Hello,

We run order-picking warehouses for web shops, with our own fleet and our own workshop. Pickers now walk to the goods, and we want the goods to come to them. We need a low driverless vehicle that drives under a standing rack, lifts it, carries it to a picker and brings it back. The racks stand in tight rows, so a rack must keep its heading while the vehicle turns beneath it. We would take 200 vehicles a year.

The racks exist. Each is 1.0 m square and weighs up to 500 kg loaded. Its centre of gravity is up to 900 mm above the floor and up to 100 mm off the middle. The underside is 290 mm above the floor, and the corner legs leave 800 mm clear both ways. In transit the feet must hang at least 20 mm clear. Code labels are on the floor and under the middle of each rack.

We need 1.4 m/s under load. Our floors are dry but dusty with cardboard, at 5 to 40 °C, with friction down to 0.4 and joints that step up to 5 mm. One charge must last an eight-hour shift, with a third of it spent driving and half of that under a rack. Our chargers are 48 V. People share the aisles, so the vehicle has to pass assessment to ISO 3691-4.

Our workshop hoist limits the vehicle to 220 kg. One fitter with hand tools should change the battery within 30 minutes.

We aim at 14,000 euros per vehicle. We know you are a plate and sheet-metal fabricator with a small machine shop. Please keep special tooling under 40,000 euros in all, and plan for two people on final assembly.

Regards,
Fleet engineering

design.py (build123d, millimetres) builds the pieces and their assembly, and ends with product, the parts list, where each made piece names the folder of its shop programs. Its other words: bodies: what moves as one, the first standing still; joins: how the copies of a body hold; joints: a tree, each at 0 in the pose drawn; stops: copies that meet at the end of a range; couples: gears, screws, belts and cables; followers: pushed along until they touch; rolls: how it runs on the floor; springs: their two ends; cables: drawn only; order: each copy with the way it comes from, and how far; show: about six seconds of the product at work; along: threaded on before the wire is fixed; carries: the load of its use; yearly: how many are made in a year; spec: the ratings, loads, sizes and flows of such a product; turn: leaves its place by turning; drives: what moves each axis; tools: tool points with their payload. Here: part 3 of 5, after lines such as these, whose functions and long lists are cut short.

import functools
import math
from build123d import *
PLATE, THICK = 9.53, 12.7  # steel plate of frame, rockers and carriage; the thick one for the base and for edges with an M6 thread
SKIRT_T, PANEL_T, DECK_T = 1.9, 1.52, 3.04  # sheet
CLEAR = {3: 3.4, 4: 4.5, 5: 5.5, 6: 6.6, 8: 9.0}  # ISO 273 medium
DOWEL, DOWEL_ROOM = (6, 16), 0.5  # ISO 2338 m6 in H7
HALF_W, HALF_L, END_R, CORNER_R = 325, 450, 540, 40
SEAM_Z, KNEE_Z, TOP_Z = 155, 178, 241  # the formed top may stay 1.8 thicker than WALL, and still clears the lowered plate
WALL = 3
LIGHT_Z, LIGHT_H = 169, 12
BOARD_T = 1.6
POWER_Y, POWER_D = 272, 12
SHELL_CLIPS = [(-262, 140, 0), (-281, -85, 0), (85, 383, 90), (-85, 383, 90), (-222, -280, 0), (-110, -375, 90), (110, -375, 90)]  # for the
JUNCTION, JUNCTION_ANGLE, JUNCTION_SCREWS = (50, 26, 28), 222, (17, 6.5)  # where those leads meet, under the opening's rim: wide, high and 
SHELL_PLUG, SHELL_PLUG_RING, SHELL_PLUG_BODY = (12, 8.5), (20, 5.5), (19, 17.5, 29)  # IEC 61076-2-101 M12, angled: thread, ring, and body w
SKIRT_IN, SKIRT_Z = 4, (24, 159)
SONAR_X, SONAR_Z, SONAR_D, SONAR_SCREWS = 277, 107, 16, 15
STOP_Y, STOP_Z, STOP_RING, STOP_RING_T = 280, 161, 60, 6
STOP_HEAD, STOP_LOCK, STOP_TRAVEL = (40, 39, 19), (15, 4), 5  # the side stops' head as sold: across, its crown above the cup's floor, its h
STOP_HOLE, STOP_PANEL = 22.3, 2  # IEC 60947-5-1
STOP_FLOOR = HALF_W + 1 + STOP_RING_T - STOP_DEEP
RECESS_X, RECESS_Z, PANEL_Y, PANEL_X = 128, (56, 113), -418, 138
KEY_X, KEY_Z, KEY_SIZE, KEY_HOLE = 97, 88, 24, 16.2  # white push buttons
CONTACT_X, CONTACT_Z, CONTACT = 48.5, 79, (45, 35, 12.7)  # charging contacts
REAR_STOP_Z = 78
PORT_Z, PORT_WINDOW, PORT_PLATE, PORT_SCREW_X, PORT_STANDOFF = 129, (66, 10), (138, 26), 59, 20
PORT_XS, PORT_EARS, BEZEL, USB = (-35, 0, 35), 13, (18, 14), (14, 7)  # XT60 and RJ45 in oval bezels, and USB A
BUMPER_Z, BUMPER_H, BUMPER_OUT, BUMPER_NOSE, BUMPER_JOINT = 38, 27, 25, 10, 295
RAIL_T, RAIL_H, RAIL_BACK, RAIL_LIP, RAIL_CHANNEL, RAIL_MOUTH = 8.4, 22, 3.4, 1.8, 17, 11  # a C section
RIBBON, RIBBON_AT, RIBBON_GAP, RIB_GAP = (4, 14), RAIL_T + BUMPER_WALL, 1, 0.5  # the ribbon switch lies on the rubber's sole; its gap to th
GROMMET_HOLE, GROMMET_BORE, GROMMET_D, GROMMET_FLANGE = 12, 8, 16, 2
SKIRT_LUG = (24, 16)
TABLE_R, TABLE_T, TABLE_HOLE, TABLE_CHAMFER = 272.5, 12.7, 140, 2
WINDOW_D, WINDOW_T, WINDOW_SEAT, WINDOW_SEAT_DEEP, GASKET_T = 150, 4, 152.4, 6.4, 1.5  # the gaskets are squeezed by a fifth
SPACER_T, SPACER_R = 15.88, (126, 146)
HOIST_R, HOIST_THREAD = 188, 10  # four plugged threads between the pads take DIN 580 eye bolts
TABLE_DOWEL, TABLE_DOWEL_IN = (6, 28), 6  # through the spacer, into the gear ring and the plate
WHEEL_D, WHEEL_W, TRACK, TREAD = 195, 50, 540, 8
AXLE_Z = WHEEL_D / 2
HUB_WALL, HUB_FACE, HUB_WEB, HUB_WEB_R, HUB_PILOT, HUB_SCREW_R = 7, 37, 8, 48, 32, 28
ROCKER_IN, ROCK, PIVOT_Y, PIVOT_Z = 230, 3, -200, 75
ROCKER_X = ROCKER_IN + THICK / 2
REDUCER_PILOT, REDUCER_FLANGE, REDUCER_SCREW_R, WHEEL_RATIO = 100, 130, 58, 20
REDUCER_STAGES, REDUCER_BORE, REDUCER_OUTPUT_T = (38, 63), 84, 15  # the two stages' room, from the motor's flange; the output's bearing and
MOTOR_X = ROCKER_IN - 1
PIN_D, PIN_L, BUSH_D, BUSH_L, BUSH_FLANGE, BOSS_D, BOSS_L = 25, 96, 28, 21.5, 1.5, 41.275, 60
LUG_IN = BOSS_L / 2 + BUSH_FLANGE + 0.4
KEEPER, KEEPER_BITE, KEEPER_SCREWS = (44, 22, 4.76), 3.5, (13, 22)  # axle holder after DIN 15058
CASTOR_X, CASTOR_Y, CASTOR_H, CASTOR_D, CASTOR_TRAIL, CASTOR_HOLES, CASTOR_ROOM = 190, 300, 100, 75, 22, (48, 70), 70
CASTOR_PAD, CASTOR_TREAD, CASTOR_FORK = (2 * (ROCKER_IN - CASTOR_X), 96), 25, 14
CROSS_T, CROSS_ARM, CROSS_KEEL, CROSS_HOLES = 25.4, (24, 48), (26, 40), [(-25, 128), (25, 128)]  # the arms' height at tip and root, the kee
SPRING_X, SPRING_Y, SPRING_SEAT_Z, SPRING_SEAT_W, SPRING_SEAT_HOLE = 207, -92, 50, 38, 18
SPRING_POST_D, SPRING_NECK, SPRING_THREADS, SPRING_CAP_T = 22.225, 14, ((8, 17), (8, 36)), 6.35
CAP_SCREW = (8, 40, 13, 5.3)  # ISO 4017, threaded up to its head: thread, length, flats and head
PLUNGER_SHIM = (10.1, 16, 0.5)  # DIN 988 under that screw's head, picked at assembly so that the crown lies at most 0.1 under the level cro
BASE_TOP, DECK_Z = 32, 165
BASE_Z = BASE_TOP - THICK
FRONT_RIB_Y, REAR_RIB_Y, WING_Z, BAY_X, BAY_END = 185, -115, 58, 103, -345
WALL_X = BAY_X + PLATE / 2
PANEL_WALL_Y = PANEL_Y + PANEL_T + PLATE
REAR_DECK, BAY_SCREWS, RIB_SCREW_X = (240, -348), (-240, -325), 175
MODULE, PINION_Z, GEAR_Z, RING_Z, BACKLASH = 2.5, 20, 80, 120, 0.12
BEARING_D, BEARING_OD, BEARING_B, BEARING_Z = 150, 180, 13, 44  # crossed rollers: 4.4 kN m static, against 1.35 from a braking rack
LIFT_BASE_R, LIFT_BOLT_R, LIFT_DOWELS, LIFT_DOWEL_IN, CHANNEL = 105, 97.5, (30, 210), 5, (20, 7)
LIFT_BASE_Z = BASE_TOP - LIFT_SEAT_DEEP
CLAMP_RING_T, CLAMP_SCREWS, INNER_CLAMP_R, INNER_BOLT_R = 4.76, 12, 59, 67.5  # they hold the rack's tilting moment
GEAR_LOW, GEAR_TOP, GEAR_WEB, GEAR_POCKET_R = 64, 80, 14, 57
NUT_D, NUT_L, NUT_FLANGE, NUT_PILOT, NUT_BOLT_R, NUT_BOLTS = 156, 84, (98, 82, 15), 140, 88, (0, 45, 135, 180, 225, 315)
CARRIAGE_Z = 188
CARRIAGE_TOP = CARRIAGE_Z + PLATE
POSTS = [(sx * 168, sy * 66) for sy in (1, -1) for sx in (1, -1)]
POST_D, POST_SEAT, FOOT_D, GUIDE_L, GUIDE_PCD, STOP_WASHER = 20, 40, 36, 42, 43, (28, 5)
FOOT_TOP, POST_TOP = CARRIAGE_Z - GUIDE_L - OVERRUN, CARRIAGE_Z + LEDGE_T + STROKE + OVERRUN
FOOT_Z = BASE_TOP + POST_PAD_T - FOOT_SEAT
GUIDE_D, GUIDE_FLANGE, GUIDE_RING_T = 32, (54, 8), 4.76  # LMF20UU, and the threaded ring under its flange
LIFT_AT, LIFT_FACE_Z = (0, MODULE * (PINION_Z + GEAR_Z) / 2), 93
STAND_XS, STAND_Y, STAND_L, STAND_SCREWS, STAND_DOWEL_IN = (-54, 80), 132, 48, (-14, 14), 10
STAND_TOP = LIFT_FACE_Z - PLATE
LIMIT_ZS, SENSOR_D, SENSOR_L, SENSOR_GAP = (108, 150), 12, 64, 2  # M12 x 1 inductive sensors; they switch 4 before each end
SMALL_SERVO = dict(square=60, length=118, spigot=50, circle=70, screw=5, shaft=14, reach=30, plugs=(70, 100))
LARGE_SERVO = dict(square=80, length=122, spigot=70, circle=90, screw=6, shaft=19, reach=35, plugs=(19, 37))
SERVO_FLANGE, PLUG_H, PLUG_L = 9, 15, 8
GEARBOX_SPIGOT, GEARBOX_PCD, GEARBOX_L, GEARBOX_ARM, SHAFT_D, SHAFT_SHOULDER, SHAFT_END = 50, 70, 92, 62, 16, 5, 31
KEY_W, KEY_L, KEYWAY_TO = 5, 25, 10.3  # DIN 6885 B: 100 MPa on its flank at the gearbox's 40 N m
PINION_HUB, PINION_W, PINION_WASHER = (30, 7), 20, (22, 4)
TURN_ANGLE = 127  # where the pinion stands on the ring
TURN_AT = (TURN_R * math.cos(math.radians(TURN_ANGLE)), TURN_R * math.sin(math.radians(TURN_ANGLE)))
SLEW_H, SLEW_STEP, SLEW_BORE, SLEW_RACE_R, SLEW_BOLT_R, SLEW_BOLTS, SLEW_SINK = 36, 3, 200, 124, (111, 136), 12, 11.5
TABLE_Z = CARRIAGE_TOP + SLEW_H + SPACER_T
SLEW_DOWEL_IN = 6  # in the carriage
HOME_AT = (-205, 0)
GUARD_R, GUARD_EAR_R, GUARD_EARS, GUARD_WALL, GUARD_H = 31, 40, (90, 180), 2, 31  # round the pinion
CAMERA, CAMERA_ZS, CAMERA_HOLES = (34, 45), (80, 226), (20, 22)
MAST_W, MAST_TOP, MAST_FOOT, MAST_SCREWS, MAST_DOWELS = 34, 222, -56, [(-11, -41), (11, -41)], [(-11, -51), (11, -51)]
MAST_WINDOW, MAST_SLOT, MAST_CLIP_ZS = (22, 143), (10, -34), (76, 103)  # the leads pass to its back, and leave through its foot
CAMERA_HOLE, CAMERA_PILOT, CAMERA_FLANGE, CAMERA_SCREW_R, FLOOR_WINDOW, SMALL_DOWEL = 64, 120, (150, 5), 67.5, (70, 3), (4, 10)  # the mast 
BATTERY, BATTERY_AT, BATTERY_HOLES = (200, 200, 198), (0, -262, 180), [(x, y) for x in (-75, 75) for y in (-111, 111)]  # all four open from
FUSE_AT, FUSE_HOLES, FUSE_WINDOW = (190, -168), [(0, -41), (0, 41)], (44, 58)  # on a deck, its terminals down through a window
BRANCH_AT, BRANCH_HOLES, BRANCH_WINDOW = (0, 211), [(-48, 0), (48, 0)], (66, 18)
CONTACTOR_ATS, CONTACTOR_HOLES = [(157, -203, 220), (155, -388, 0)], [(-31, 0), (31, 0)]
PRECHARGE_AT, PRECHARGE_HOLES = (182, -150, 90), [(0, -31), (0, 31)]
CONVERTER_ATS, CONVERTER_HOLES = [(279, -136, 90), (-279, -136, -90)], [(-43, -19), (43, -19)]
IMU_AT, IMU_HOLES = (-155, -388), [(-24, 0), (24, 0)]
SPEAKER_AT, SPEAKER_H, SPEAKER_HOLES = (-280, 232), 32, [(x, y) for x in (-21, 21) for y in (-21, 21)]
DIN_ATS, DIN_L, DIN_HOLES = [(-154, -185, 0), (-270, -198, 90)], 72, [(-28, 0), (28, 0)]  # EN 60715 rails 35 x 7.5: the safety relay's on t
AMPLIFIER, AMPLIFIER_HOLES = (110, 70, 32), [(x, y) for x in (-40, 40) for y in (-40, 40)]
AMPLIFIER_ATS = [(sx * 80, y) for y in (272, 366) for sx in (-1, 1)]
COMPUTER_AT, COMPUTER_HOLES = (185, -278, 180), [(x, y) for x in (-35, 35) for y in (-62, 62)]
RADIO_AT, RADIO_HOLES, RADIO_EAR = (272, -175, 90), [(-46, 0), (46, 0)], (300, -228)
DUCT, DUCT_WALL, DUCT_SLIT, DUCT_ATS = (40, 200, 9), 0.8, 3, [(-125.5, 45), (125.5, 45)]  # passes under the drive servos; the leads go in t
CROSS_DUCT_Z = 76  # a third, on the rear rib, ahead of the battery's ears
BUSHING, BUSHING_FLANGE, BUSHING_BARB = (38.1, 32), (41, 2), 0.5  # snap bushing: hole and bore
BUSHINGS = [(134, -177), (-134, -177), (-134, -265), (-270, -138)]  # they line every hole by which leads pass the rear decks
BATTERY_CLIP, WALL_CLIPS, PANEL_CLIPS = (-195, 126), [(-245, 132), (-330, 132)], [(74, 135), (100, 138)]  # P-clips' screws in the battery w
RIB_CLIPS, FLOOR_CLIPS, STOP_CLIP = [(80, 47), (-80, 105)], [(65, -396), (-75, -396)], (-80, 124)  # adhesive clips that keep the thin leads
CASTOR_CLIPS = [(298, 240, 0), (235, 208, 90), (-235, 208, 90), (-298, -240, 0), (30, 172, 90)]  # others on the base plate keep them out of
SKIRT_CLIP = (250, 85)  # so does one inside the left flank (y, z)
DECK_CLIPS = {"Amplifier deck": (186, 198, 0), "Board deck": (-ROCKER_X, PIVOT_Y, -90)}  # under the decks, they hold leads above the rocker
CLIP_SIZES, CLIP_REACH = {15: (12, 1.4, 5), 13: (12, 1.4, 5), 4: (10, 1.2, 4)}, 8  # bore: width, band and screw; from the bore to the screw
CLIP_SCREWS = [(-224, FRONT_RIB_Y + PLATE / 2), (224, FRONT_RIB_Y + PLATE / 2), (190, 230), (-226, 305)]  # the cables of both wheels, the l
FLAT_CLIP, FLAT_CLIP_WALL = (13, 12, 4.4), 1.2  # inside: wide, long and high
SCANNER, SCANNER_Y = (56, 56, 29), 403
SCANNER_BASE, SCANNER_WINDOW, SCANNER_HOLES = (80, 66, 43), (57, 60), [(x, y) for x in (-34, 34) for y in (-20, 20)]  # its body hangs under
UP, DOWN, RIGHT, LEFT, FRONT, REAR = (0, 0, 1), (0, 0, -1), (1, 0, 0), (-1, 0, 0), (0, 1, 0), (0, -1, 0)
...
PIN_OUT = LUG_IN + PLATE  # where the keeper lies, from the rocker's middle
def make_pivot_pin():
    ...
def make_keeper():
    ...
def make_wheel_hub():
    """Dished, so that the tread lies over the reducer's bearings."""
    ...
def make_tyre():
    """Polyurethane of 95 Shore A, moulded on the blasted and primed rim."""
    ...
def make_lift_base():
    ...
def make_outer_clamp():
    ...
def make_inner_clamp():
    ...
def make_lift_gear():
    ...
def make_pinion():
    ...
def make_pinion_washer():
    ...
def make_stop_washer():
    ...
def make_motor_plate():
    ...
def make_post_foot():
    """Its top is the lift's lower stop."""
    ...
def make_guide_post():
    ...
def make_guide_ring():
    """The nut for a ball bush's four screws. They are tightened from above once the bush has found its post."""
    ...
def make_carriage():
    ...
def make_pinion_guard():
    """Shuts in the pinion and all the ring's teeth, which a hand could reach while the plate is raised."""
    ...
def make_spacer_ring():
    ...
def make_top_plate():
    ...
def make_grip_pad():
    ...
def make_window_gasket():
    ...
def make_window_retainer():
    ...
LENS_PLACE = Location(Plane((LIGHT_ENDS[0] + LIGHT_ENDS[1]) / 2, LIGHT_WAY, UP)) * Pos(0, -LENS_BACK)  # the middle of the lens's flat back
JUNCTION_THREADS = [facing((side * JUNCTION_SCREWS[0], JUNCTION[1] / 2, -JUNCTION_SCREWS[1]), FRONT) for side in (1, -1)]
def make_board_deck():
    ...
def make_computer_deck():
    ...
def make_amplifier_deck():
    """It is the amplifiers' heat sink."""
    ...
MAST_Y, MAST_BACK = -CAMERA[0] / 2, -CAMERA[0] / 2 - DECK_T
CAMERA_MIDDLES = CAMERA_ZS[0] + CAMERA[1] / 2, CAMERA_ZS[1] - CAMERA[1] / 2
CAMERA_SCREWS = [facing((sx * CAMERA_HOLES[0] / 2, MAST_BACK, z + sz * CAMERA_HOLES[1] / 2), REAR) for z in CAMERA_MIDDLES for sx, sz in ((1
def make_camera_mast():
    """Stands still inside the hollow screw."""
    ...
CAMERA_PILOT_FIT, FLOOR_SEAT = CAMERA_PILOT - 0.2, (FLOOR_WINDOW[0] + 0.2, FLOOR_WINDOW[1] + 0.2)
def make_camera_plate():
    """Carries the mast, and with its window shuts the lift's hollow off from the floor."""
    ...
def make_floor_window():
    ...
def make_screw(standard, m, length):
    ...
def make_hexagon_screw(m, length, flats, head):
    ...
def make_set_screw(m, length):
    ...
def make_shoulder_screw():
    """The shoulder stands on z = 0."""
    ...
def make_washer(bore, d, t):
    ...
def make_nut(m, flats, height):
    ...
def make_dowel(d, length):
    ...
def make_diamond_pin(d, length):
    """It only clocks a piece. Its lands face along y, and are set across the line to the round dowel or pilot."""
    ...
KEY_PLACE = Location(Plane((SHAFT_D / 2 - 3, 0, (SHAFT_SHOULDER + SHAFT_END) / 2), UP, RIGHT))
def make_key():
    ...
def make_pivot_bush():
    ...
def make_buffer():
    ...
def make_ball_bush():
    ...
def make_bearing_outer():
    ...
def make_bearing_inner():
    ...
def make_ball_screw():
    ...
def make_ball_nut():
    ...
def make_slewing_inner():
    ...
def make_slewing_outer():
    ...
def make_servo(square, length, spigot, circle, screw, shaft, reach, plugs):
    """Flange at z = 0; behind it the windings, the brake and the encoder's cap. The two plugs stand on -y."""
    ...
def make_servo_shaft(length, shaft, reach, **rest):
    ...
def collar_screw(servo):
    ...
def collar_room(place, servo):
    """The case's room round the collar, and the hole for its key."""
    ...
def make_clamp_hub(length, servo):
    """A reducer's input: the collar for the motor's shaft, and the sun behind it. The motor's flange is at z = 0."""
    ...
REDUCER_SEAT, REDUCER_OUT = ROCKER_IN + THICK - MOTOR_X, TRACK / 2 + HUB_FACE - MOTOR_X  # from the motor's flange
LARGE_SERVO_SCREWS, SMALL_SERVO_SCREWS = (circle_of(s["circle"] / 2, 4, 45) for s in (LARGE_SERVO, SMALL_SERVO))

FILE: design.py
def make_reducer_case():
    pilot, room, bore, end = REDUCER_PILOT / 2 - 0.01, LARGE_SERVO["shaft"] + 0.1, REDUCER_BORE / 2 + 0.05, REDUCER_OUT - 5
    with BuildPart() as case:
        revolve(turned([(LARGE_SERVO["spigot"] / 2, 0), (pilot - 1, 0), (pilot, 1), (pilot, REDUCER_SEAT), (REDUCER_FLANGE / 2, REDUCER_SEAT), (REDUCER_FLANGE / 2, REDUCER_SEAT + 12),
                        (54, REDUCER_SEAT + 12), (54, end - 4), (50, end), (bore, end), (bore, REDUCER_STAGES[0]), (room, REDUCER_STAGES[0]),
                        (room, 3.5), (LARGE_SERVO["spigot"] / 2, 3.5)]), Axis.Z)
        collar_room(Pos(), LARGE_SERVO)
        drilled(on(0, LARGE_SERVO_SCREWS, DOWN), 6, 14)
        drilled(on(REDUCER_SEAT, REDUCER_SCREWS, DOWN), 6, 12)
    return case.part


def make_reducer_input():
    hub = make_clamp_hub(REDUCER_STAGES[0], LARGE_SERVO)
    with BuildPart() as shaft:
        add(hub)
        with Locations((0, 0, REDUCER_STAGES[0])):
            Cylinder(7, REDUCER_STAGES[1] - REDUCER_STAGES[0] - 0.3, align=STANDING)  # the two suns
    return shaft.part


def make_reducer_output():
    with BuildPart() as flange:
        revolve(turned([(0, -REDUCER_OUTPUT_T), (REDUCER_BORE / 2, -REDUCER_OUTPUT_T), (REDUCER_BORE / 2, 0), (HUB_PILOT / 2 - 0.01, 0), (HUB_PILOT / 2 - 0.01, 5), (HUB_PILOT / 2 - 1, 6), (0, 6)]), Axis.Z)
        drilled(on(0, HUB_SCREWS), 8, REDUCER_OUTPUT_T - 1)
    return flange.part


GEARBOX_MOTOR = Pos(GEARBOX_ARM, 0, 30 - GEARBOX_L) * Rot(0, -90, 0)


def make_gearbox_case():
    """Right-angle gearbox: output flange at z = 0, the motor on +x."""
    with BuildPart() as case:
        with BuildSketch():
            RectangleRounded(62, 62, 4)
        extrude(amount=-12)
        Cylinder(GEARBOX_SPIGOT / 2 - 0.01, 3, align=STANDING)
        Cylinder(29, 40, align=HANGING)
        with BuildSketch(Plane.XY.offset(-GEARBOX_L)):
            RectangleRounded(60, 60, 5)
        extrude(amount=60)
        with Locations(GEARBOX_MOTOR):
            Cylinder(27, 40, align=STANDING)
            Box(60, 60, 13, align=STANDING)
        drilled(on(3, [(0, 0)]), 30.1, 75)
        drilled([GEARBOX_MOTOR * Rot(180, 0, 0)], 2 * SMALL_SERVO["shaft"] + 0.2, 50)
        drilled([GEARBOX_MOTOR * Rot(180, 0, 0)], SMALL_SERVO["spigot"], 3.5)
        collar_room(GEARBOX_MOTOR, SMALL_SERVO)
        drilled([GEARBOX_MOTOR * p for p in on(0, SMALL_SERVO_SCREWS, DOWN)], 5, 13)
        drilled(on(0, GEARBOX_SCREWS), 5, 12)
    return case.part


def make_gearbox_output():
    with BuildPart() as shaft:
        revolve(turned([(0, -71.5), (15, -71.5), (15, 2.5), (11, 2.5), (11, SHAFT_SHOULDER), (SHAFT_D / 2, SHAFT_SHOULDER), (SHAFT_D / 2, SHAFT_END - 0.5), (SHAFT_D / 2 - 0.5, SHAFT_END), (0, SHAFT_END)]), Axis.Z)
        with BuildSketch(Plane(KEY_PLACE)):
            Rectangle(SHAFT_END - SHAFT_SHOULDER, KEY_W)
        extrude(amount=KEY_W, mode=Mode.SUBTRACT)
        drilled(on(SHAFT_END, [(0, 0)]), 5, 14)
    return shaft.part


CASTOR_AXLE = Location(Plane((0, -CASTOR_TRAIL, CASTOR_D / 2 - CASTOR_H), FRONT, RIGHT))


def make_castor_plate():
    with BuildPart() as plate:
        with BuildSketch():
            RectangleRounded(CASTOR_HOLES[0] + 20, CASTOR_HOLES[1] + 20, 8)
        extrude(amount=-11)
        Cylinder(31, 16.9, align=HANGING)
        Cylinder(9, 23, align=HANGING)
        drilled(on(0, CASTOR_SCREWS), 8, 11)
    return plate.part


def make_castor_fork():
    with BuildPart() as fork:
        with BuildSketch(Plane.YZ):
            with Locations((-CASTOR_TRAIL, CASTOR_D / 2 - CASTOR_H)):
                Circle(15)
            with Locations((0, -21)):
                Rectangle(54, 4)
            make_hull()
        extrude(amount=CASTOR_FORK / 2, both=True)
        with Locations((0, 0, -17)):
            Cylinder(32, 6.5, align=HANGING)
        drilled(on(-17, [(0, 0)]), 18.1, 6.2)
        with Locations(CASTOR_AXLE):
            Cylinder(7.05, CASTOR_FORK, mode=Mode.SUBTRACT)
    return fork.part


def make_castor_wheels():
    outer = CASTOR_FORK / 2 + 0.5 + CASTOR_TREAD
    with BuildPart() as wheels:
        with Locations(CASTOR_AXLE), Locations(*[(0, 0, side * (outer - CASTOR_TREAD / 2)) for side in (1, -1)]):
            Cylinder(CASTOR_D / 2, CASTOR_TREAD)
        fillet(wheels.edges().filter_by(GeomType.CIRCLE), 3)
        with Locations(CASTOR_AXLE):
            with Locations((0, 0, outer), (0, 0, -outer)):
                Cylinder(27, 4, mode=Mode.SUBTRACT)
            Cylinder(7, 2 * outer)
    return wheels.part


# Electrics, bought

def eared(size, holes, m, ear_t=3):
    """A closed case that stands on z = 0, with a fixing ear at each hole."""
    with BuildPart() as case:
        with BuildSketch():
            RectangleRounded(*size[:2], 4)
        extrude(amount=size[2])
        chamfer(case.faces().sort_by(Axis.Z)[-1].edges(), 1)
        with BuildSketch():
            for x, y in holes:
                sideways = abs(x) > size[0] / 2
                with Locations((x - math.copysign(5, x), y) if sideways else (x, y - math.copysign(5, y))):
                    SlotCenterToCenter(10, 2.6 * m, rotation=0 if sideways else 90)
        extrude(amount=ear_t)
        drilled(on(ear_t, holes), CLEAR[m], ear_t)
    return case.part


def finned(size, holes, m, fins):
    case = eared(size, holes, m)
    with BuildPart() as unit:
        add(case)
        with Locations((0, 0, size[2])), GridLocations(0, 7, 1, fins):
            Box(size[0] - 50 if size[0] > 100 else size[0] + 2, 3.5, 10, mode=Mode.SUBTRACT)
    return unit.part


def plugged(case, plugs):
    """The case with its keyed plugs in their sockets: a point on the case, the way out and the plug's size."""
    with BuildPart() as unit:
        add(case)
        for point, way, size in plugs.values():
            with Locations(facing(point, way)):
                Box(size, size, PLUG_L, align=STANDING)
    return unit.part


BATTERY_HOOD, BATTERY_HOOD_AT = (38, 30, 30), (-BATTERY[0] / 2, -83, 164)  # the angled power plug
BATTERY_PLUGS = {"data": ((BATTERY[0] / 2, -20, 178), RIGHT, 14),
                 **{pole: ((BATTERY_HOOD_AT[0] - 26, BATTERY_HOOD_AT[1] + y, BATTERY_HOOD_AT[2]), DOWN, 12) for pole, y in (("plus", 7), ("minus", -7))}}
AMPLIFIER_PLUGS = {"motor": ((AMPLIFIER[0] / 2, 0, 16), RIGHT, 16), "logic": ((-AMPLIFIER[0] / 2, 14, 22), LEFT, 11), "supply": ((-43, 0, AMPLIFIER[2]), UP, 14),
                   **{name: ((x, y, AMPLIFIER[2]), UP, 11) for name, x, y in (("encoder", 43, 0), ("speed", 43, -24), ("CAN 1", -43, 24), ("CAN 2", -43, -24))}}
CONVERTER, COMPUTER, RADIO, IMU, CONTACTOR = (74, 56, 30), (92, 112, 42), (82, 50, 20), (36, 36, 16), (44, 50)
FUSE_BLOCK, BRANCH_BLOCK, PRECHARGE = (50, 66, 26), (82, 30, 24), (34, 50, 22)
CONVERTER_PLUGS = {name: ((x, 0, CONVERTER[2]), UP, 12) for name, x in (("in", 20), ("out", -20))}
COMPUTER_PLUGS = {name: ((-COMPUTER[0] / 2, 20 * (k - 2), z), LEFT, 12) for z, names in (
    (10, ("supply", "scanner", "lower camera", "upper camera", "USB")), (26, ("radio", "spare 1", "spare 2", "board", "service"))) for k, name in enumerate(names)}
RADIO_PLUGS, IMU_PLUGS = {"network": ((0, RADIO[1] / 2, 10), FRONT, 12)}, {"CAN": ((0, 0, IMU[2]), UP, 10)}
FUSE_PLUGS = {name: ((x, 14 * k - 21, 0), DOWN, 12) for x, names in (
    (-14, ("charger minus", "battery plus", "battery minus", "24 V")), (0, ("charger plus", "spare 1", "drives plus", "drives minus")), (14, ("socket", "spare 2", "12 V", "spare 3")))
    for k, name in enumerate(names)}
BRANCH_PLUGS = {**{name: ((x, 0, 0), DOWN, 12) for name, x in (("torque off", -26), ("brakes", -13), ("24 V", 0), ("minus", 13), ("plus", 26))},
                **{f"{axis} {way}": ((x, y, BRANCH_BLOCK[2]), UP, 12) for way, y in (("supply", -7), ("logic", 7)) for axis, x in (("left", -30), ("turn", -10), ("lift", 10), ("right", 30))}}
CONTACTOR_PLUGS = {name: ((x, y, CONTACTOR[1]), UP, 11) for name, x, y in (("in", -12, 0), ("out", 12, 0), ("coil", 0, 14), ("precharge", 0, -14))}
PRECHARGE_PLUGS = {name: ((0, y, PRECHARGE[2]), UP, 11) for name, y in (("coil", 12), ("contactor", -12))}
SCANNER_PLUGS = {name: ((way[0] * SCANNER_BASE[0] / 2, y, -SKIRT_T - SCANNER_BASE[2] / 2), way, 12) for name, way, y in (("safety", LEFT, 0), ("network", RIGHT, 0), ("fields", RIGHT, -16))}
RELAY, TERMINALS, SHOULDER_SIZE = (67.5, 90, 86), (38, 60, 50), (14, 18)


def make_battery():
    case = eared(BATTERY, BATTERY_HOLES, 6, 4)
    with BuildPart() as battery:
        add(case)
        with Locations(BATTERY_HOOD_AT):
            Box(*BATTERY_HOOD, align=(Align.MAX, Align.CENTER, Align.MIN))
        with Locations((0, 0, BATTERY[2])):  # strap handle
            Box(140, 22, 6, align=STANDING)
            Box(110, 22, 3.5, align=STANDING, mode=Mode.SUBTRACT)
    return plugged(battery.part, BATTERY_PLUGS)


def make_amplifier():
    return plugged(finned(AMPLIFIER, AMPLIFIER_HOLES, 3, 8), AMPLIFIER_PLUGS)


def make_converter():
    return plugged(eared(CONVERTER, CONVERTER_HOLES, 4), CONVERTER_PLUGS)


def make_computer():
    return plugged(finned(COMPUTER, COMPUTER_HOLES, 3, 14), COMPUTER_PLUGS)


def make_radio():
    case = plugged(eared(RADIO, RADIO_HOLES, 3), RADIO_PLUGS)
    with BuildPart() as radio:
        add(case)
        with Locations((-28, 0, RADIO[2]), (28, 0, RADIO[2])):
            Cone(5, 3.5, 46, align=STANDING)  # antennas
    return radio.part


def make_inertial_sensor():
    return plugged(eared(IMU, IMU_HOLES, 4), IMU_PLUGS)


def make_fuse_block():
    return plugged(eared(FUSE_BLOCK, FUSE_HOLES, 4), FUSE_PLUGS)


def make_branch_block():
    return plugged(eared(BRANCH_BLOCK, BRANCH_HOLES, 4), BRANCH_PLUGS)


def make_precharge():
    return plugged(eared(PRECHARGE, PRECHARGE_HOLES, 4), PRECHARGE_PLUGS)


def make_contactor():
    with BuildPart() as contactor:
        with BuildSketch():
            SlotCenterToCenter(2 * CONTACTOR_HOLES[1][0], 14)
        extrude(amount=3)
        Cylinder(CONTACTOR[0] / 2, CONTACTOR[1], align=STANDING)
        for point, _, d in CONTACTOR_PLUGS.values():  # two shrouded main terminals, the plug of coil and mirror contact, and one that taps both terminals
            with Locations(point):
                Cylinder(d / 2, PLUG_L, align=STANDING)
        drilled(on(3, CONTACTOR_HOLES), CLEAR[5], 3)
    return contactor.part


def make_din_rail():
    section = bent([(-17.5, 7), (-13, 7), (-13, 0.5), (13, 0.5), (13, 7), (17.5, 7)], 1, 0.5)
    with BuildPart() as rail:
        extrude(Plane.YZ * section, amount=DIN_L / 2, both=True)
        drilled(on(1, DIN_HOLES), CLEAR[4], 1)
    return rail.part


def make_wiring_duct():
    width, length, height = DUCT
    with BuildPart() as duct:
        Box(*DUCT, align=STANDING)
        with Locations((0, 0, height / 2)):
            Box(width - 2 * DUCT_WALL, length, height - 2 * DUCT_WALL, mode=Mode.SUBTRACT)
        with Locations((0, 0, height)), GridLocations(0, 48, 1, 4):  # five straps stay
            Box(width - 2 * DUCT_WALL, 38, DUCT_WALL, align=HANGING, mode=Mode.SUBTRACT)
        with Locations((0, 0, height)):
            Box(DUCT_SLIT, length, DUCT_WALL, align=HANGING, mode=Mode.SUBTRACT)
    return duct.part


def rail_module(width, length, height):
    """A housing that clips on a 35 mm rail."""
    end, step, shoulder = length / 2, length / 2 - SHOULDER_SIZE[0], height - SHOULDER_SIZE[1]
    section = outline(symmetric([(17.5, 7.5), (17.5, 6.5), (16.5, 6.5), (16.5, 5.5), (19, 4), (end, 4), (end, shoulder), (step, shoulder), (step, height)]))
    with BuildPart() as module:
        extrude(Plane.YZ * section, amount=width / 2, both=True)
    return module.part


def make_safety_relay():
    return rail_module(*RELAY)


def make_terminal_blocks():
    return rail_module(*TERMINALS)


def make_speaker():
    with BuildPart() as speaker:
        with BuildSketch():
            RectangleRounded(52, 52, 5)
        extrude(amount=3)
        Cone(24, 14, 18, align=STANDING)
        Cylinder(17, SPEAKER_H, align=STANDING)
        Cone(20, 8, 9, align=STANDING, mode=Mode.SUBTRACT)
        drilled(on(3, SPEAKER_HOLES), CLEAR[4], 3)
    return speaker.part


CAMERA_THREADS = [facing((sx * CAMERA_HOLES[0] / 2, MAST_Y, sz * CAMERA_HOLES[1] / 2), REAR) for sx in (1, -1) for sz in (1, -1)]


def make_camera():
    """Looks along -z; its back with the threads is on -y."""
    with BuildPart() as camera:
        Box(CAMERA[0], CAMERA[0], CAMERA[1])
        fillet(camera.edges().filter_by(Axis.Z), 2)
        with Locations((0, 0, -CAMERA[1] / 2)):
            Cylinder(15.5, 3, align=HANGING)  # ring of LEDs
            Cylinder(8, 9, align=HANGING)
        drilled(CAMERA_THREADS, 3, 7)
    return camera.part


def make_inductive_sensor():
    with BuildPart() as sensor:
        Cylinder(SENSOR_D / 2, SENSOR_L, align=HANGING)
        chamfer(sensor.edges().filter_by(GeomType.CIRCLE), 0.6)
    return sensor.part


DISPLAY = (20, 11, 1.5)


def make_scanner():
    """The slot's floor is z = 0."""
    with BuildPart() as scanner:
        with BuildSketch(Plane.XY.offset(-SKIRT_T)):
            RectangleRounded(*SCANNER_BASE[:2], 4)
        extrude(amount=-SCANNER_BASE[2])
        with BuildSketch(Plane.XY.offset(-SKIRT_T)):
            RectangleRounded(*SCANNER[:2], 6)
        extrude(amount=SKIRT_T + SCANNER[2])
        with Locations((0, 0, SCANNER[2])):
            Cone(25, 22, 15, align=STANDING)  # optical head
        drilled(on(-SKIRT_T, SCANNER_HOLES), 3, 8)
    return plugged(scanner.part, SCANNER_PLUGS)


def make_scanner_display():
    with BuildPart() as display:
        Box(*DISPLAY, align=STANDING)
    return display.part


SONAR_FLANGE, SONAR_L, KEY_DEEP, POWER_DEEP, SOCKET_L, BARREL = 20, 24, 22, 20, 28, (8.5, 14.5)
CONTACT_BLOCK, CONTACT_BLOCK_AT = (9.7, 38, 28), (5, 0, -33)


def make_sonar():
    with BuildPart() as sonar:
        Cylinder(SONAR_FLANGE, 6, align=HANGING)
        Cylinder(11, SONAR_L, align=HANGING)
        Cylinder(SONAR_D / 2, 2, align=STANDING)
        drilled(on(0, circle_of(SONAR_SCREWS, 4)), 3, 6)
    return sonar.part


def make_stop_body():
    """22 mm stop button: the panel's front is z = 0."""
    with BuildPart() as body:
        Cylinder(14.75, 11, align=STANDING)
        fillet(body.edges().group_by(Axis.Z)[-1], 1.2)
        Cylinder(11, 13, align=HANGING)
        drilled(on(11, [(0, 0)]), 18.3, 6)
    return body.part


def make_stop_head(d, rise, height, lock=False):
    with BuildPart() as head:
        with Locations((0, 0, rise)):
            Cylinder(d / 2, height, align=HANGING)
        fillet(head.edges().group_by(Axis.Z)[-1], height / 2)
        fillet(head.edges().group_by(Axis.Z)[0], 1.5)
        with Locations((0, 0, 10.2)):
            Cylinder(9.02, rise - 13, align=STANDING)
        if lock:  # a key releases it, so no finger has to reach into the cup
            with Locations((0, 0, rise + STOP_LOCK[1])):
                Cylinder(STOP_LOCK[0] / 2, STOP_LOCK[1] + 1, align=HANGING)
                Box(2, 0.55 * STOP_LOCK[0], 6, mode=Mode.SUBTRACT)
    return head.part


def make_stop_nut():
    """As it stands on a panel of STOP_PANEL."""
    with BuildPart() as nut:
        with BuildSketch(Plane.XY.offset(-STOP_PANEL)):
            Circle(14.5)
            Circle(11, mode=Mode.SUBTRACT)
            with PolarLocations(14.5, 12):
                Circle(1.45, mode=Mode.SUBTRACT)
        extrude(amount=-6)
    return nut.part


def make_stop_contacts():
    with BuildPart() as contacts:
        with Locations((0, 0, -13)):
            Box(29.5, 29.5, 6, align=HANGING)
        with Locations(CONTACT_BLOCK_AT):
            Box(*CONTACT_BLOCK)
        mirror(about=Plane.YZ)
    return contacts.part


def make_push_button():
    with BuildPart() as button:
        with BuildSketch():
            RectangleRounded(KEY_SIZE, KEY_SIZE, 2)
        extrude(amount=8)
        chamfer(button.faces().sort_by(Axis.Z)[-1].edges(), 1)
        Cylinder(8, KEY_DEEP, align=HANGING)
    return button.part


def make_power_button():
    with BuildPart() as button:
        Cylinder(7.5, 2, align=STANDING)
        Cylinder(4.5, 3, align=STANDING)
        Cylinder(POWER_D / 2, POWER_DEEP, align=HANGING)
    return button.part


def socket_body(width, height):
    """A panel socket behind its plate, with two screw ears."""
    with BuildPart() as body:
        with BuildSketch():
            SlotOverall(2 * PORT_EARS + 7, 9)
        extrude(amount=-6)
        Box(width + 2, height + 3, SOCKET_L, align=HANGING)
        drilled(on(0, [(-PORT_EARS, 0), (PORT_EARS, 0)]), 3, 6)
    return body.part


def oval_socket(mouth):
    body = socket_body(*BEZEL)
    with BuildPart() as socket:
        add(body)
        with BuildSketch():
            SlotOverall(*BEZEL)
        extrude(amount=SKIRT_T + 1)
        chamfer(socket.faces().sort_by(Axis.Z)[-1].edges(), 0.5)
        extrude(mouth, amount=12, both=True, mode=Mode.SUBTRACT)
    return socket.part


def make_supply_socket():
    return oval_socket(SlotOverall(15.6, 8))


def make_network_socket():
    return oval_socket(Rectangle(11.9, 8))


def make_usb_socket():
    body = socket_body(*USB)
    with BuildPart() as socket:
        add(body)
        Box(USB[0] - 0.4, USB[1] - 0.4, SKIRT_T, align=STANDING)
        Box(12.5, 5.1, 24, mode=Mode.SUBTRACT)
    return socket.part


def make_ring_terminal():
    with BuildPart() as terminal:
        Cylinder(5.5, 1, align=STANDING)
        extrude(outline([(-3.5, 0), (-3.5, 10), (3.5, 10), (3.5, 0)]), amount=1, dir=UP)
        with Locations((0, *BARREL)):
            Cylinder(3, 14, align=HANGING)  # barrel, bent up
        drilled(on(1, [(0, 0)]), 5.3, 1)
    return terminal.part


def make_grommet():
    with BuildPart() as grommet:
        with Locations((0, 0, 0), (0, 0, -SKIRT_T - GROMMET_FLANGE)):
            Cylinder(GROMMET_D / 2, GROMMET_FLANGE, align=STANDING)
        fillet(grommet.edges().filter_by(GeomType.CIRCLE), 0.8)
        Cylinder(GROMMET_HOLE / 2, SKIRT_T, align=HANGING)
        Hole(GROMMET_BORE / 2)
    return grommet.part


def make_snap_bushing():
    """The deck's top is z = 0."""
    (hole, bore), (flange, t), under = BUSHING, BUSHING_FLANGE, -DECK_T - 0.1
    with BuildPart() as bushing:
        revolve(turned([(bore / 2, t), (flange / 2, t), (flange / 2, 0), (hole / 2 - 0.1, 0), (hole / 2 - 0.1, under), (hole / 2 + BUSHING_BARB, under), (hole / 2 - 1, under - 5), (bore / 2, under - 5)]), Axis.Z)
        fillet(bushing.edges().filter_by(GeomType.CIRCLE).group_by(SortBy.RADIUS)[0], 1.5)
    return bushing.part


JUNCTION_PLUGS = {**{name: ((JUNCTION[0] / 2, 3, -z), RIGHT, 7) for name, z in (("front right light", 5), ("front left light", 14), ("power button", 23))},
                  **{name: ((x, 3, -JUNCTION[2]), DOWN, 7) for name, x in (("rear left light", -8), ("rear right light", -18))}}


def make_shell_junction():
    """Its socket opens on z = 0, and its threads are on top, +y."""
    with BuildPart() as box:
        Box(*JUNCTION, align=HANGING)
        drilled(on(0, [(0, 0)]), SHELL_PLUG[0], SHELL_PLUG[1] + 1)
        drilled(JUNCTION_THREADS, 4, 9)
    return plugged(box.part, JUNCTION_PLUGS)


SHELL_PLUG_END = facing((-SHELL_PLUG_BODY[2], 0, SHELL_PLUG_BODY[1]), LEFT)


def make_shell_plug():
    """Its ring bears on z = 0."""
    d, bend, arm = SHELL_PLUG_BODY
    with BuildPart() as plug:
        Cylinder(d / 2, bend + d / 2, align=STANDING)
        chamfer(plug.edges().group_by(Axis.Z)[-1], 1)
        Cylinder(SHELL_PLUG_RING[0] / 2, SHELL_PLUG_RING[1], align=STANDING)
        Cylinder(SHELL_PLUG[0] / 2, SHELL_PLUG[1], align=HANGING)
        with Locations(SHELL_PLUG_END):
            Cylinder(d / 2 - 1.5, arm, align=HANGING)
    return plug.part


def make_cable_clip(d):
    """P-clip: the cable runs along y, and the screw is on +x."""
    width, t, m = CLIP_SIZES[d]
    with BuildPart() as clip:
        with BuildSketch(Plane.XZ):
            Rectangle(d / 2 + CLIP_REACH + m + 1, 2 * t, align=Align.MIN)
            with Locations((0, d / 2 + t)):
                Circle(d / 2 + t)
                Circle(d / 2, mode=Mode.SUBTRACT)
        extrude(amount=width / 2, both=True)
        drilled(on(2 * t, [(d / 2 + CLIP_REACH, 0)]), CLEAR[m], 2 * t)
    return clip.part


def make_flat_clip():
    """Self-adhesive, open on one side: the leads run along y."""
    (width, length, height), t = FLAT_CLIP, FLAT_CLIP_WALL
    with BuildPart() as clip:
        Box(width + 2 * t, length, height + 2 * t, align=STANDING)
        with Locations((0, 0, t)):
            Box(width, length, height, align=STANDING, mode=Mode.SUBTRACT)
            Box(width, length, height / 2, align=(Align.MIN, Align.CENTER, Align.MIN), mode=Mode.SUBTRACT)
    return clip.part


def make_end_ribbon():
    band = end_band(SKIRT_IN - RIBBON_AT - RIBBON[0], RIBBON[0], BUMPER_JOINT + RIBBON_GAP / 2)
    with BuildPart() as ribbon:
        extrude(band, amount=RIBBON[1] / 2, both=True)
    return ribbon.part


def make_side_ribbon():
    with BuildPart() as ribbon:
        Box(2 * BUMPER_JOINT - RIBBON_GAP, RIBBON[1], RIBBON[0], align=STANDING)
    return ribbon.part


# Screws, by what they hold: standard, thread, length. Those in metal go in with medium threadlocker; the two contact screws have a spring washer

SCREWS = {
    "Castor screw": ("ISO4762", 8, 20), "Reducer screw": ("ISO4762", 6, 20), "Drive servo screw": ("ISO4762", 6, 20), "Hub screw": ("ISO10642", 8, 20), "Keeper screw": ("ISO4762", 5, 12),
    "Lift base screw": ("ISO10642", 8, 25), "Outer clamp screw": ("ISO10642", 5, 12), "Inner clamp screw": ("ISO10642", 5, 16), "Gear screw": ("ISO4762", 8, 25),
    "Gearbox screw": ("ISO10642", 5, 20), "Pinion screw": ("ISO10642", 5, 16), "Servo screw": ("ISO4762", 5, 20), "Motor plate screw": ("ISO4762", 6, 20),
    "Post screw": ("ISO10642", 8, 100), "Stop screw": ("ISO10642", 5, 16), "Guide screw": ("ISO10642", 5, 25), "Carriage screw": ("ISO4762", 8, 20), "Slewing screw": ("ISO4762", 8, 30),
    "Guard screw": ("ISO7380", 4, 10), "Table screw": ("ISO10642", 8, 45), "Pad screw": ("ISO7380", 4, 8), "Retainer screw": ("ISO7380", 4, 8), "Home screw": ("ISO4762", 4, 6),
    "Mast screw": ("ISO7380", 4, 10), "Camera screw": ("ISO7380", 3, 8), "Battery screw": ("ISO4762", 6, 12), "Switchgear screw": ("ISO7380", 5, 10), "Floor unit screw": ("ISO7380", 4, 10),
    "Din rail screw": ("ISO7380", 4, 8), "Deck screw": ("ISO7380", 4, 10), "Deck unit screw": ("ISO7380", 3, 6), "Board screw": ("ISO7380", 3, 6), "Shell post screw": ("ISO7380", 5, 12),
    "Shell screw": ("ISO7380", 5, 12), "Light screw": ("ISO7380", 3, 8), "Panel screw": ("ISO7380", 4, 10), "Lower panel screw": ("ISO7380", 4, 10), "Block screw": ("ISO7380", 3, 8),
    "Contact screw": ("ISO4762", 5, 16), "Port screw": ("ISO7380", 3, 6), "Scanner screw": ("ISO7380", 3, 8), "Sonar screw": ("ISO7380", 3, 8), "Rail screw": ("ISO10642", 4, 12),
    "Collar screw": ("ISO4762", 4, 12), "Clip screw": ("ISO7380", 5, 12), "Camera plate screw": ("ISO10642", 4, 12), "Fuse block screw": ("ISO7380", 4, 6),
    "Spring post screw": ("ISO10642", 8, 35), "Junction screw": ("ISO7380", 4, 10),
}


def screws(name, places):
    return [place * make_screw(*SCREWS[name]) for place in places]


def each(piece, places):
    return [place * piece for place in places]


def within(outer, inner):
    return [a * b for a in outer for b in inner]


def up(z):
    return Pos(0, 0, z)


def lengthwise(x):
    return Location(Plane.YZ.offset(x))


def crosswise(y):
    return Location(Plane.XZ.offset(-y))


def standing(place, z):
    return Pos(place[0], place[1], z) * Rot(0, 0, place[2] if len(place) > 2 else 0)


# Where the units stand. Pairs are left then right, front then rear, lift then turn; the castors count from the rear
SIDES, ENDS, OVER = (-1, 1), (Rot(0, 0, 0), Rot(0, 0, 180)), Rot(0, 180, 0)
PIVOTS = [*[Location(Plane((s * ROCKER_X, PIVOT_Y, PIVOT_Z), (0, s, 0), (s, 0, 0))) for s in SIDES], Location(Plane((0, CASTOR_Y, PIVOT_Z), LEFT, FRONT))]
DRIVES = [Pos(s * MOTOR_X, 0, AXLE_Z) * Rot(0, s * 90, 180) for s in SIDES]
WHEELS = within(DRIVES, [up(TRACK / 2 - MOTOR_X)])
CASTOR_SEATS = [Pos(x, y, CASTOR_H) for x, y in CASTORS]
GEARBOXES = [Pos(*LIFT_AT, LIFT_FACE_Z) * ENDS[1] * OVER, Pos(*TURN_AT, CARRIAGE_Z) * ENDS[1]]
RING_OFF = (TURN_ANGLE + 180 / RING_Z) % (360 / RING_Z) - 180 / RING_Z  # from the ring's nearest tooth to the line of centres
PINIONS = [GEARBOXES[0] * Rot(0, 0, 180 / PINION_Z), GEARBOXES[1] * Rot(0, 0, TURN_ANGLE + 180 / PINION_Z + RING_OFF * RING_Z / PINION_Z)]
INPUTS = within(GEARBOXES, [GEARBOX_MOTOR])
SERVOS = [INPUTS[0] * Rot(0, 0, -90), INPUTS[1]]
COLLAR_SCREWS = within(DRIVES, [collar_screw(LARGE_SERVO)]) + within(INPUTS, [collar_screw(SMALL_SERVO)])

SENSORS = [*[facing((0, -NUT_D / 2 - SENSOR_GAP, z), FRONT) for z in LIMIT_ZS], Pos(*HOME_AT, TABLE_Z - 6)]
SENSOR_NUTS = [*[facing((0, REAR_RIB_Y - PLATE, z), REAR) for z in LIMIT_ZS], Pos(*HOME_AT, CARRIAGE_TOP)]
CAMERAS = [up(CAMERA_MIDDLES[0]), up(CAMERA_MIDDLES[1]) * OVER]
DECK_TOP, EAR = DECK_Z + DECK_T, 3
AMPLIFIERS = [standing((x, y, 0 if x > 0 else 180), DECK_TOP) for x, y in AMPLIFIER_ATS]
DIN_RAILS = [standing(p, z) for p, z in zip(DIN_ATS, (BASE_TOP, DECK_TOP))]
CROSS_DUCT = Location(Plane((0, REAR_RIB_Y - PLATE, CROSS_DUCT_Z), UP, REAR))
CLIP_BORES = (15, 15, 13, 13, 4, 15, 15, 15, 15, 13, 13)  # wheels, lift, turn, home sensor; the battery's cores, right wall twice, left wall; ports, charging contacts
CLIP_SEATS = [*[standing((x, y, 0 if x > 0 else 180), z) for (x, y), z in zip(CLIP_SCREWS, (WING_Z, WING_Z, DECK_TOP, DECK_TOP))], standing((-RIB_SCREW_X, REAR_DECK_SCREWS[2][1], 90), DECK_TOP),
              Location(Plane((BAY_X + PLATE, *BATTERY_CLIP), REAR, RIGHT)),
              *[Location(Plane((s * (BAY_X + PLATE), *WALL_CLIPS[k]), DOWN, (s, 0, 0))) for s, k in ((1, 0), (1, 1), (-1, 1))],
              *[Location(Plane((x, PANEL_WALL_Y, z), way, FRONT)) for (x, z), way in zip(PANEL_CLIPS, (DOWN, UP))]]
CLIPS = [seat * Pos(-d / 2 - CLIP_REACH, 0) for seat, d in zip(CLIP_SEATS, CLIP_BORES)]
CLIP_HEADS = [seat * up(2 * CLIP_SIZES[d][1]) for seat, d in zip(CLIP_SEATS, CLIP_BORES)]
FLAT_CLIPS = {  # by the piece that they stick on
    "Camera mast": [Location(Plane((0, MAST_BACK, z), RIGHT, REAR)) for z in MAST_CLIP_ZS],
    "Shell": [standing(p, TOP_Z - WALL) * Rot(180, 0, 0) for p in SHELL_CLIPS],
    "Rear rib": [Location(Plane((x, REAR_RIB_Y - PLATE, z), UP, REAR)) for x, z in RIB_CLIPS],
    "Base plate": [standing((*p, 90), BASE_TOP) for p in FLOOR_CLIPS] + [standing(p, BASE_TOP) for p in CASTOR_CLIPS],
    "Panel wall": [Location(Plane((STOP_CLIP[0], PANEL_WALL_Y, STOP_CLIP[1]), UP, FRONT))],
    "Front skirt": [Location(Plane((SKIRT_IN + SKIRT_T - HALF_W, *SKIRT_CLIP), UP, RIGHT))],
    **{deck: [standing(p, DECK_Z) * Rot(180, 0, 0)] for deck, p in DECK_CLIPS.items()},
}
PANEL = crosswise(PANEL_Y)
PORT_PANEL = PANEL * Pos(0, PORT_Z, PORT_STANDOFF - PANEL_T)
PORTS = [PORT_PANEL * Pos(x, 0) for x in PORT_XS]
BLOCKS = [PANEL * Pos(s * CONTACT_X, CONTACT_Z) for s in SIDES]
KEYS = [PANEL * Pos(s * KEY_X, KEY_Z) for s in SIDES]
SIDE_STOPS = within(ENDS, [Location(Plane((STOP_FLOOR, STOP_Y, STOP_Z), FRONT, RIGHT))])
STOPS = [*SIDE_STOPS, PANEL * Pos(0, REAR_STOP_Z)]
SONARS = [on_arch(SKIRT_IN + SKIRT_T + SONAR_FLANGE ** 2 / (2 * (END_R - SKIRT_IN - SKIRT_T)), s * arch_angle(SONAR_X), SONAR_Z) for s in SIDES]
LENSES = [up(LIGHT_Z) * end * hand * LENS_PLACE for end in ENDS for hand in (Rot(0, 0, 0), OVER)]
LIGHT_BOARDS = [lens * Location(Plane((0, -BOARD_T, 0), way, FRONT)) for lens, way in zip(LENSES, (LEFT, RIGHT) * 2)]
FLANKS = within(ENDS[::-1], [Location(Plane((HALF_W - SKIRT_IN, 0, BUMPER_Z), RIGHT, REAR))])
LUG_SEAT = SKIRT_LUG[0] ** 2 / (8 * (END_R - SKIRT_IN - SKIRT_T))  # a flat lug meets the arch with its edges

if __name__ == "__main__":
    lug_places = within(ENDS, rail_screws(SKIRT_IN + SKIRT_T + LUG_SEAT)[0]) + within(ENDS[::-1], rail_screws(SKIRT_IN + SKIRT_T)[1])
    rail_places = within(ENDS, rail_screws(SKIRT_IN - RAIL_BACK)[0]) + within(ENDS[::-1], rail_screws(SKIRT_IN - RAIL_BACK)[1])
    gearbox_case, gearbox_input, gearbox_output = make_gearbox_case(), make_clamp_hub(GEARBOX_ARM - 15.5, SMALL_SERVO), make_gearbox_output()
    stop_body, stop_contacts, stop_nut = make_stop_body(), make_stop_contacts(), make_stop_nut()
    pinion_top = SHAFT_SHOULDER + PINION_HUB[1] + PINION_W
    squeeze = (WINDOW_SEAT_DEEP - WINDOW_T) / 2
    assembly = Compound(children=[
        up(BASE_Z) * make_base_plate(),  # Base plate-1
        crosswise(FRONT_RIB_Y + PLATE) * make_front_rib(),  # Front rib-1
        crosswise(REAR_RIB_Y) * make_rear_rib(),  # Rear rib-1
        crosswise(PANEL_WALL_Y) * make_panel_wall(),  # Panel wall-1
        *each(make_battery_wall(), [lengthwise(s * WALL_X - PLATE / 2) for s in SIDES]),  # Battery wall
        *each(make_stringer(), [lengthwise(s * WALL_X - THICK / 2) for s in SIDES]),  # Stringer
        up(BASE_TOP) * make_left_post_pad(),  # Left post pad-1
        up(BASE_TOP) * make_right_post_pad(),  # Right post pad-1
        *each(make_pivot_lug(), within(PIVOTS, [up(-PIN_OUT), up(LUG_IN)])),  # Pivot lug
        lengthwise(-PLATE / 2) * make_lug_brace(),  # Lug brace-1
        *each(make_motor_stand(), [Pos(0, STAND_Y) * lengthwise(x - THICK / 2) for x in STAND_XS]),  # Motor stand
        *each(make_skirt_lug(), within(lug_places, [up(-PLATE)])),  # Skirt lug
        *each(make_buffer(), on(BASE_TOP, BUFFERS) + on(STRINGER_TOP, [(s * WALL_X, CASTOR_Y) for s in SIDES])),  # Rubber buffer

        *each(make_side_rocker(), [lengthwise(s * ROCKER_X - THICK / 2) for s in SIDES]),  # Side rocker
        crosswise(CASTOR_Y + CROSS_T / 2) * make_cross_rocker(),  # Cross rocker-1
        *each(make_pivot_boss(), PIVOTS),  # Pivot boss
        *each(make_castor_pad(), CASTOR_SEATS),  # Castor pad
        *each(make_gusset(), [Pos(s * ROCKER_IN, -CASTOR_Y, CASTOR_H + PLATE) * Rot(0, 0, 90 - s * 90) * crosswise(PLATE / 2) for s in SIDES]),  # Gusset
        *each(make_pivot_bush(), within(PIVOTS, [OVER * up(BOSS_L / 2), up(BOSS_L / 2)])),  # Pivot bush
        *each(make_pivot_pin(), PIVOTS),  # Pivot pin
        *each(make_keeper(), within(PIVOTS, [up(PIN_OUT)])),  # Keeper
        *screws("Keeper screw", within(PIVOTS, on(PIN_OUT + KEEPER[2], [(s * KEEPER_SCREWS[0], KEEPER_SCREWS[1]) for s in SIDES]))),  # Keeper screw
        *each(make_spring_seat(), [standing((x, y, 0 if x > 0 else 180), SPRING_SEAT_Z) for x, y in SPRING_POSTS]),  # Spring seat
        *each(make_spring_post(), on(SPRING_POST_Z, SPRING_POSTS)),  # Spring post
        *screws("Spring post screw", on(BASE_Z, SPRING_POSTS, DOWN)),  # Spring post screw
        *each(make_wheel_spring(), on(SPRING_Z, SPRING_POSTS)),  # Wheel spring
        *each(make_spring_cap(), on(SPRING_TOP, SPRING_POSTS)),  # Spring cap
        *each(make_hexagon_screw(*CAP_SCREW), on(SPRING_TOP + SPRING_CAP_T, SPRING_POSTS)),  # Spring cap screw
        *each(make_die_spring(), on(BASE_TOP, PLUNGERS)),  # Die spring
        *each(make_plunger(), on(BASE_TOP, PLUNGERS)),  # Plunger
        *each(make_washer(*PLUNGER_SHIM), on(BASE_TOP + PLUNGER_FLOOR, PLUNGERS)),  # Plunger shim
        *each(make_shoulder_screw(), on(BASE_TOP, PLUNGERS)),  # Shoulder screw
        *each(make_castor_plate(), CASTOR_SEATS),  # Castor plate
        *each(make_castor_fork(), CASTOR_SEATS),  # Castor fork
        *each(make_castor_wheels(), CASTOR_SEATS),  # Castor wheel
        *screws("Castor screw", within(CASTOR_SEATS, on(PLATE, CASTOR_SCREWS))),  # Castor screw

        *each(make_reducer_case(), DRIVES),  # Wheel reducer case
        *each(make_reducer_input(), DRIVES),  # Wheel reducer input
        *each(make_reducer_output(), within(DRIVES, [up(REDUCER_OUT)])),  # Wheel reducer output
        *screws("Reducer screw", within(DRIVES, on(REDUCER_SEAT - THICK, REDUCER_SCREWS, DOWN))),  # Reducer screw
        *each(make_servo(**LARGE_SERVO), DRIVES),  # Drive servo
        *each(make_servo_shaft(**LARGE_SERVO), DRIVES),  # Drive servo shaft
        *screws("Drive servo screw", within(DRIVES, on(-SERVO_FLANGE, LARGE_SERVO_SCREWS, DOWN))),  # Drive servo screw
        *each(make_wheel_hub(), WHEELS),  # Wheel hub
        *each(make_tyre(), WHEELS),  # Tyre
        *screws("Hub screw", within(WHEELS, on(HUB_FACE + HUB_WEB, HUB_SCREWS))),  # Hub screw

        up(LIFT_BASE_Z) * make_lift_base(),  # Lift base-1
        *each(make_dowel(*DOWEL), on(LIFT_BASE_Z - LIFT_DOWEL_IN, DOWELS) + on(STAND_TOP - STAND_DOWEL_IN, STANDS)
              + on(CARRIAGE_TOP - SLEW_DOWEL_IN, SLEW_DOWELS)),  # Dowel
        *screws("Lift base screw", on(BASE_Z, LIFT_BOLTS, DOWN)),  # Lift base screw
        up(BEARING_Z) * make_bearing_outer(),  # Lift bearing outer ring-1
        up(BEARING_Z) * make_bearing_inner(),  # Lift bearing inner ring-1
        up(BEARING_Z + BEARING_B) * make_outer_clamp(),  # Outer clamp ring-1
        *screws("Outer clamp screw", on(BEARING_Z + BEARING_B + CLAMP_RING_T, OUTER_CLAMP_SCREWS)),  # Outer clamp screw
        up(BEARING_Z - CLAMP_RING_T) * make_inner_clamp(),  # Inner clamp ring-1
        *screws("Inner clamp screw", on(BEARING_Z - CLAMP_RING_T, INNER_CLAMP_SCREWS, DOWN)),  # Inner clamp screw
        up(GEAR_TOP) * make_lift_gear(),  # Lift gear-1
        Pos(*SCREW_DOWEL[0], GEAR_TOP - DOWEL[1] / 2) * Rot(0, 0, 90) * make_diamond_pin(*DOWEL),  # Lift diamond pin-1
        up(GEAR_TOP) * make_ball_screw(),  # Ball screw-1
        up(CARRIAGE_Z) * make_ball_nut(),  # Ball nut-1
        *screws("Gear screw", on(GEAR_TOP - GEAR_WEB, SCREW_BOLTS, DOWN)),  # Gear screw
        up(STAND_TOP) * make_motor_plate(),  # Motor plate-1
        *screws("Motor plate screw", on(LIFT_FACE_Z, MOTOR_PLATE_SCREWS)),  # Motor plate screw
        GEARBOXES[0] * gearbox_case,  # Lift gearbox case-1
        INPUTS[0] * gearbox_input,  # Lift gearbox input-1
        PINIONS[0] * gearbox_output,  # Lift gearbox output-1
        GEARBOXES[1] * gearbox_case,  # Turn gearbox case-1
        INPUTS[1] * gearbox_input,  # Turn gearbox input-1
        PINIONS[1] * gearbox_output,  # Turn gearbox output-1
        *screws("Gearbox screw", within(GEARBOXES, on(PLATE, GEARBOX_SCREWS))),  # Gearbox screw
        *each(make_key(), within(PINIONS, [KEY_PLACE])),  # Parallel key
        *each(make_pinion(), within(PINIONS, [up(SHAFT_SHOULDER)])),  # Pinion
        *each(make_pinion_washer(), within(PINIONS, [up(pinion_top)])),  # Pinion washer
        *screws("Pinion screw", within(PINIONS, [up(pinion_top + PINION_WASHER[1])])),  # Pinion screw
        *each(make_servo(**SMALL_SERVO), SERVOS),  # Servo
        *each(make_servo_shaft(**SMALL_SERVO), SERVOS),  # Servo shaft
        *screws("Servo screw", within(SERVOS, on(-SERVO_FLANGE, SMALL_SERVO_SCREWS, DOWN))),  # Servo screw
        *screws("Collar screw", COLLAR_SCREWS),  # Collar screw
        *each(make_post_foot(), on(FOOT_Z, POSTS)),  # Post foot
        *each(make_guide_post(), on(FOOT_TOP - POST_SEAT, POSTS)),  # Guide post
        *screws("Post screw", on(BASE_Z, POSTS, DOWN)),  # Post screw
        *each(make_stop_washer(), on(POST_TOP, POSTS)),  # Stop washer
        *screws("Stop screw", on(POST_TOP + STOP_WASHER[1], POSTS)),  # Stop screw
        up(CARRIAGE_Z) * make_carriage(),  # Carriage-1
        *screws("Carriage screw", on(CARRIAGE_TOP, NUT_SCREWS)),  # Carriage screw
        *each(make_ball_bush(), on(CARRIAGE_Z, POSTS)),  # Linear ball bush
        *each(make_guide_ring(), on(CARRIAGE_Z - GUIDE_FLANGE[1] - GUIDE_RING_T, POSTS)),  # Guide ring
        *screws("Guide screw", within(on(CARRIAGE_TOP, POSTS), on(0, GUIDE_SCREWS))),  # Guide screw
        *each(make_inductive_sensor(), SENSORS),  # Inductive sensor
        *each(make_nut(SENSOR_D, 18, 6), SENSOR_NUTS),  # Sensor nut

        up(CARRIAGE_TOP) * make_slewing_inner(),  # Slewing inner ring-1
        up(CARRIAGE_TOP) * make_slewing_outer(),  # Slewing gear ring-1
        *screws("Slewing screw", on(CARRIAGE_TOP + SLEW_H - SLEW_STEP - SLEW_SINK, INNER_SLEW_BOLTS)),  # Slewing screw
        up(CARRIAGE_TOP) * make_pinion_guard(),  # Pinion guard-1
        *screws("Guard screw", on(CARRIAGE_TOP + GUARD_WALL, GUARD_SCREWS)),  # Guard screw
        up(TABLE_Z - SPACER_T) * make_spacer_ring(),  # Spacer ring-1
        *each(make_dowel(*TABLE_DOWEL), on(TABLE_Z + TABLE_DOWEL_IN - TABLE_DOWEL[1], TABLE_DOWELS)),  # Table dowel
        up(TABLE_Z) * make_top_plate(),  # Top plate-1
        *each(make_set_screw(HOIST_THREAD, 10), on(TABLE_Z + TABLE_T, HOIST_THREADS)),  # Hoist plug
        *screws("Table screw", on(TABLE_Z + TABLE_T, OUTER_SLEW_BOLTS)),  # Table screw
        *each(make_grip_pad(), [up(TABLE_Z + TABLE_T) * Rot(0, 0, 90 * k) for k in range(4)]),  # Grip pad
        *screws("Pad screw", on(TABLE_Z + TABLE_T, PAD_SCREWS)),  # Pad screw
        up(TABLE_Z + squeeze) * Cylinder(WINDOW_D / 2, WINDOW_T, align=STANDING),  # Window-1
        *each(make_window_gasket(), [up(TABLE_Z + z - GASKET_T / 2) for z in (squeeze / 2, WINDOW_SEAT_DEEP - squeeze / 2)]),  # Window gasket
        up(TABLE_Z - SKIRT_T) * make_window_retainer(),  # Window retainer-1
        *screws("Retainer screw", on(TABLE_Z - SKIRT_T, RETAINER_SCREWS, DOWN)),  # Retainer screw
        *screws("Home screw", on(TABLE_Z, [HOME_AT], DOWN)),  # Home screw

        up(BASE_Z) * make_camera_plate(),  # Camera plate-1
        up(BASE_TOP - FLOOR_SEAT[1]) * make_floor_window(),  # Floor window-1
        *each(make_dowel(*SMALL_DOWEL), on(BASE_Z, CAMERA_PLATE_DOWEL) + on(BASE_TOP - SMALL_DOWEL[1] / 2, MAST_DOWELS[:1])),  # Camera dowel
        Pos(*MAST_DOWELS[1], BASE_TOP - SMALL_DOWEL[1] / 2) * make_diamond_pin(*SMALL_DOWEL),  # Mast diamond pin-1
        *screws("Camera plate screw", on(BASE_Z, CAMERA_PLATE_SCREWS, DOWN)),  # Camera plate screw
        make_camera_mast(),  # Camera mast-1
        *screws("Mast screw", on(BASE_TOP + DECK_T, MAST_SCREWS)),  # Mast screw
        *each(make_camera(), CAMERAS),  # Code reader
        *screws("Camera screw", CAMERA_SCREWS),  # Camera screw
        *each(make_flat_clip(), [p for places in FLAT_CLIPS.values() for p in places]),  # Adhesive clip
        standing(BATTERY_AT, BASE_TOP) * make_battery(),  # Battery-1
        *screws("Battery screw", on(BASE_TOP + 4, about(BATTERY_AT, BATTERY_HOLES))),  # Battery screw
        *each(make_contactor(), [standing(p, BASE_TOP) for p in CONTACTOR_ATS]),  # Contactor
        *screws("Switchgear screw", on(BASE_TOP + EAR, CONTACTOR_SCREWS)),  # Switchgear screw
        standing(PRECHARGE_AT, BASE_TOP) * make_precharge(),  # Precharge unit-1
        standing(CONVERTER_ATS[0], BASE_TOP) * make_converter(),  # Converter 12 V-1
        standing(CONVERTER_ATS[1], BASE_TOP) * make_converter(),  # Converter 24 V-1
        standing(IMU_AT, BASE_TOP) * make_inertial_sensor(),  # Inertial sensor-1
        standing(SPEAKER_AT, BASE_TOP) * make_speaker(),  # Speaker-1
        *screws("Floor unit screw", on(BASE_TOP + EAR, FLOOR_UNIT_SCREWS)),  # Floor unit screw
        *each(make_din_rail(), DIN_RAILS),  # Din rail
        *screws("Din rail screw", within(DIN_RAILS, on(1, DIN_HOLES))),  # Din rail screw
        DIN_RAILS[0] * make_safety_relay(),  # Safety relay-1
        DIN_RAILS[1] * make_terminal_blocks(),  # Terminal blocks-1
        *each(make_wiring_duct(), [*on(BASE_TOP, DUCT_ATS), CROSS_DUCT]),  # Wiring duct
        *each(make_snap_bushing(), on(DECK_TOP, BUSHINGS)),  # Snap bushing
        up(DECK_Z) * make_computer_deck(),  # Computer deck-1

        up(DECK_Z) * make_board_deck(),  # Board deck-1
        up(DECK_Z) * make_amplifier_deck(),  # Amplifier deck-1
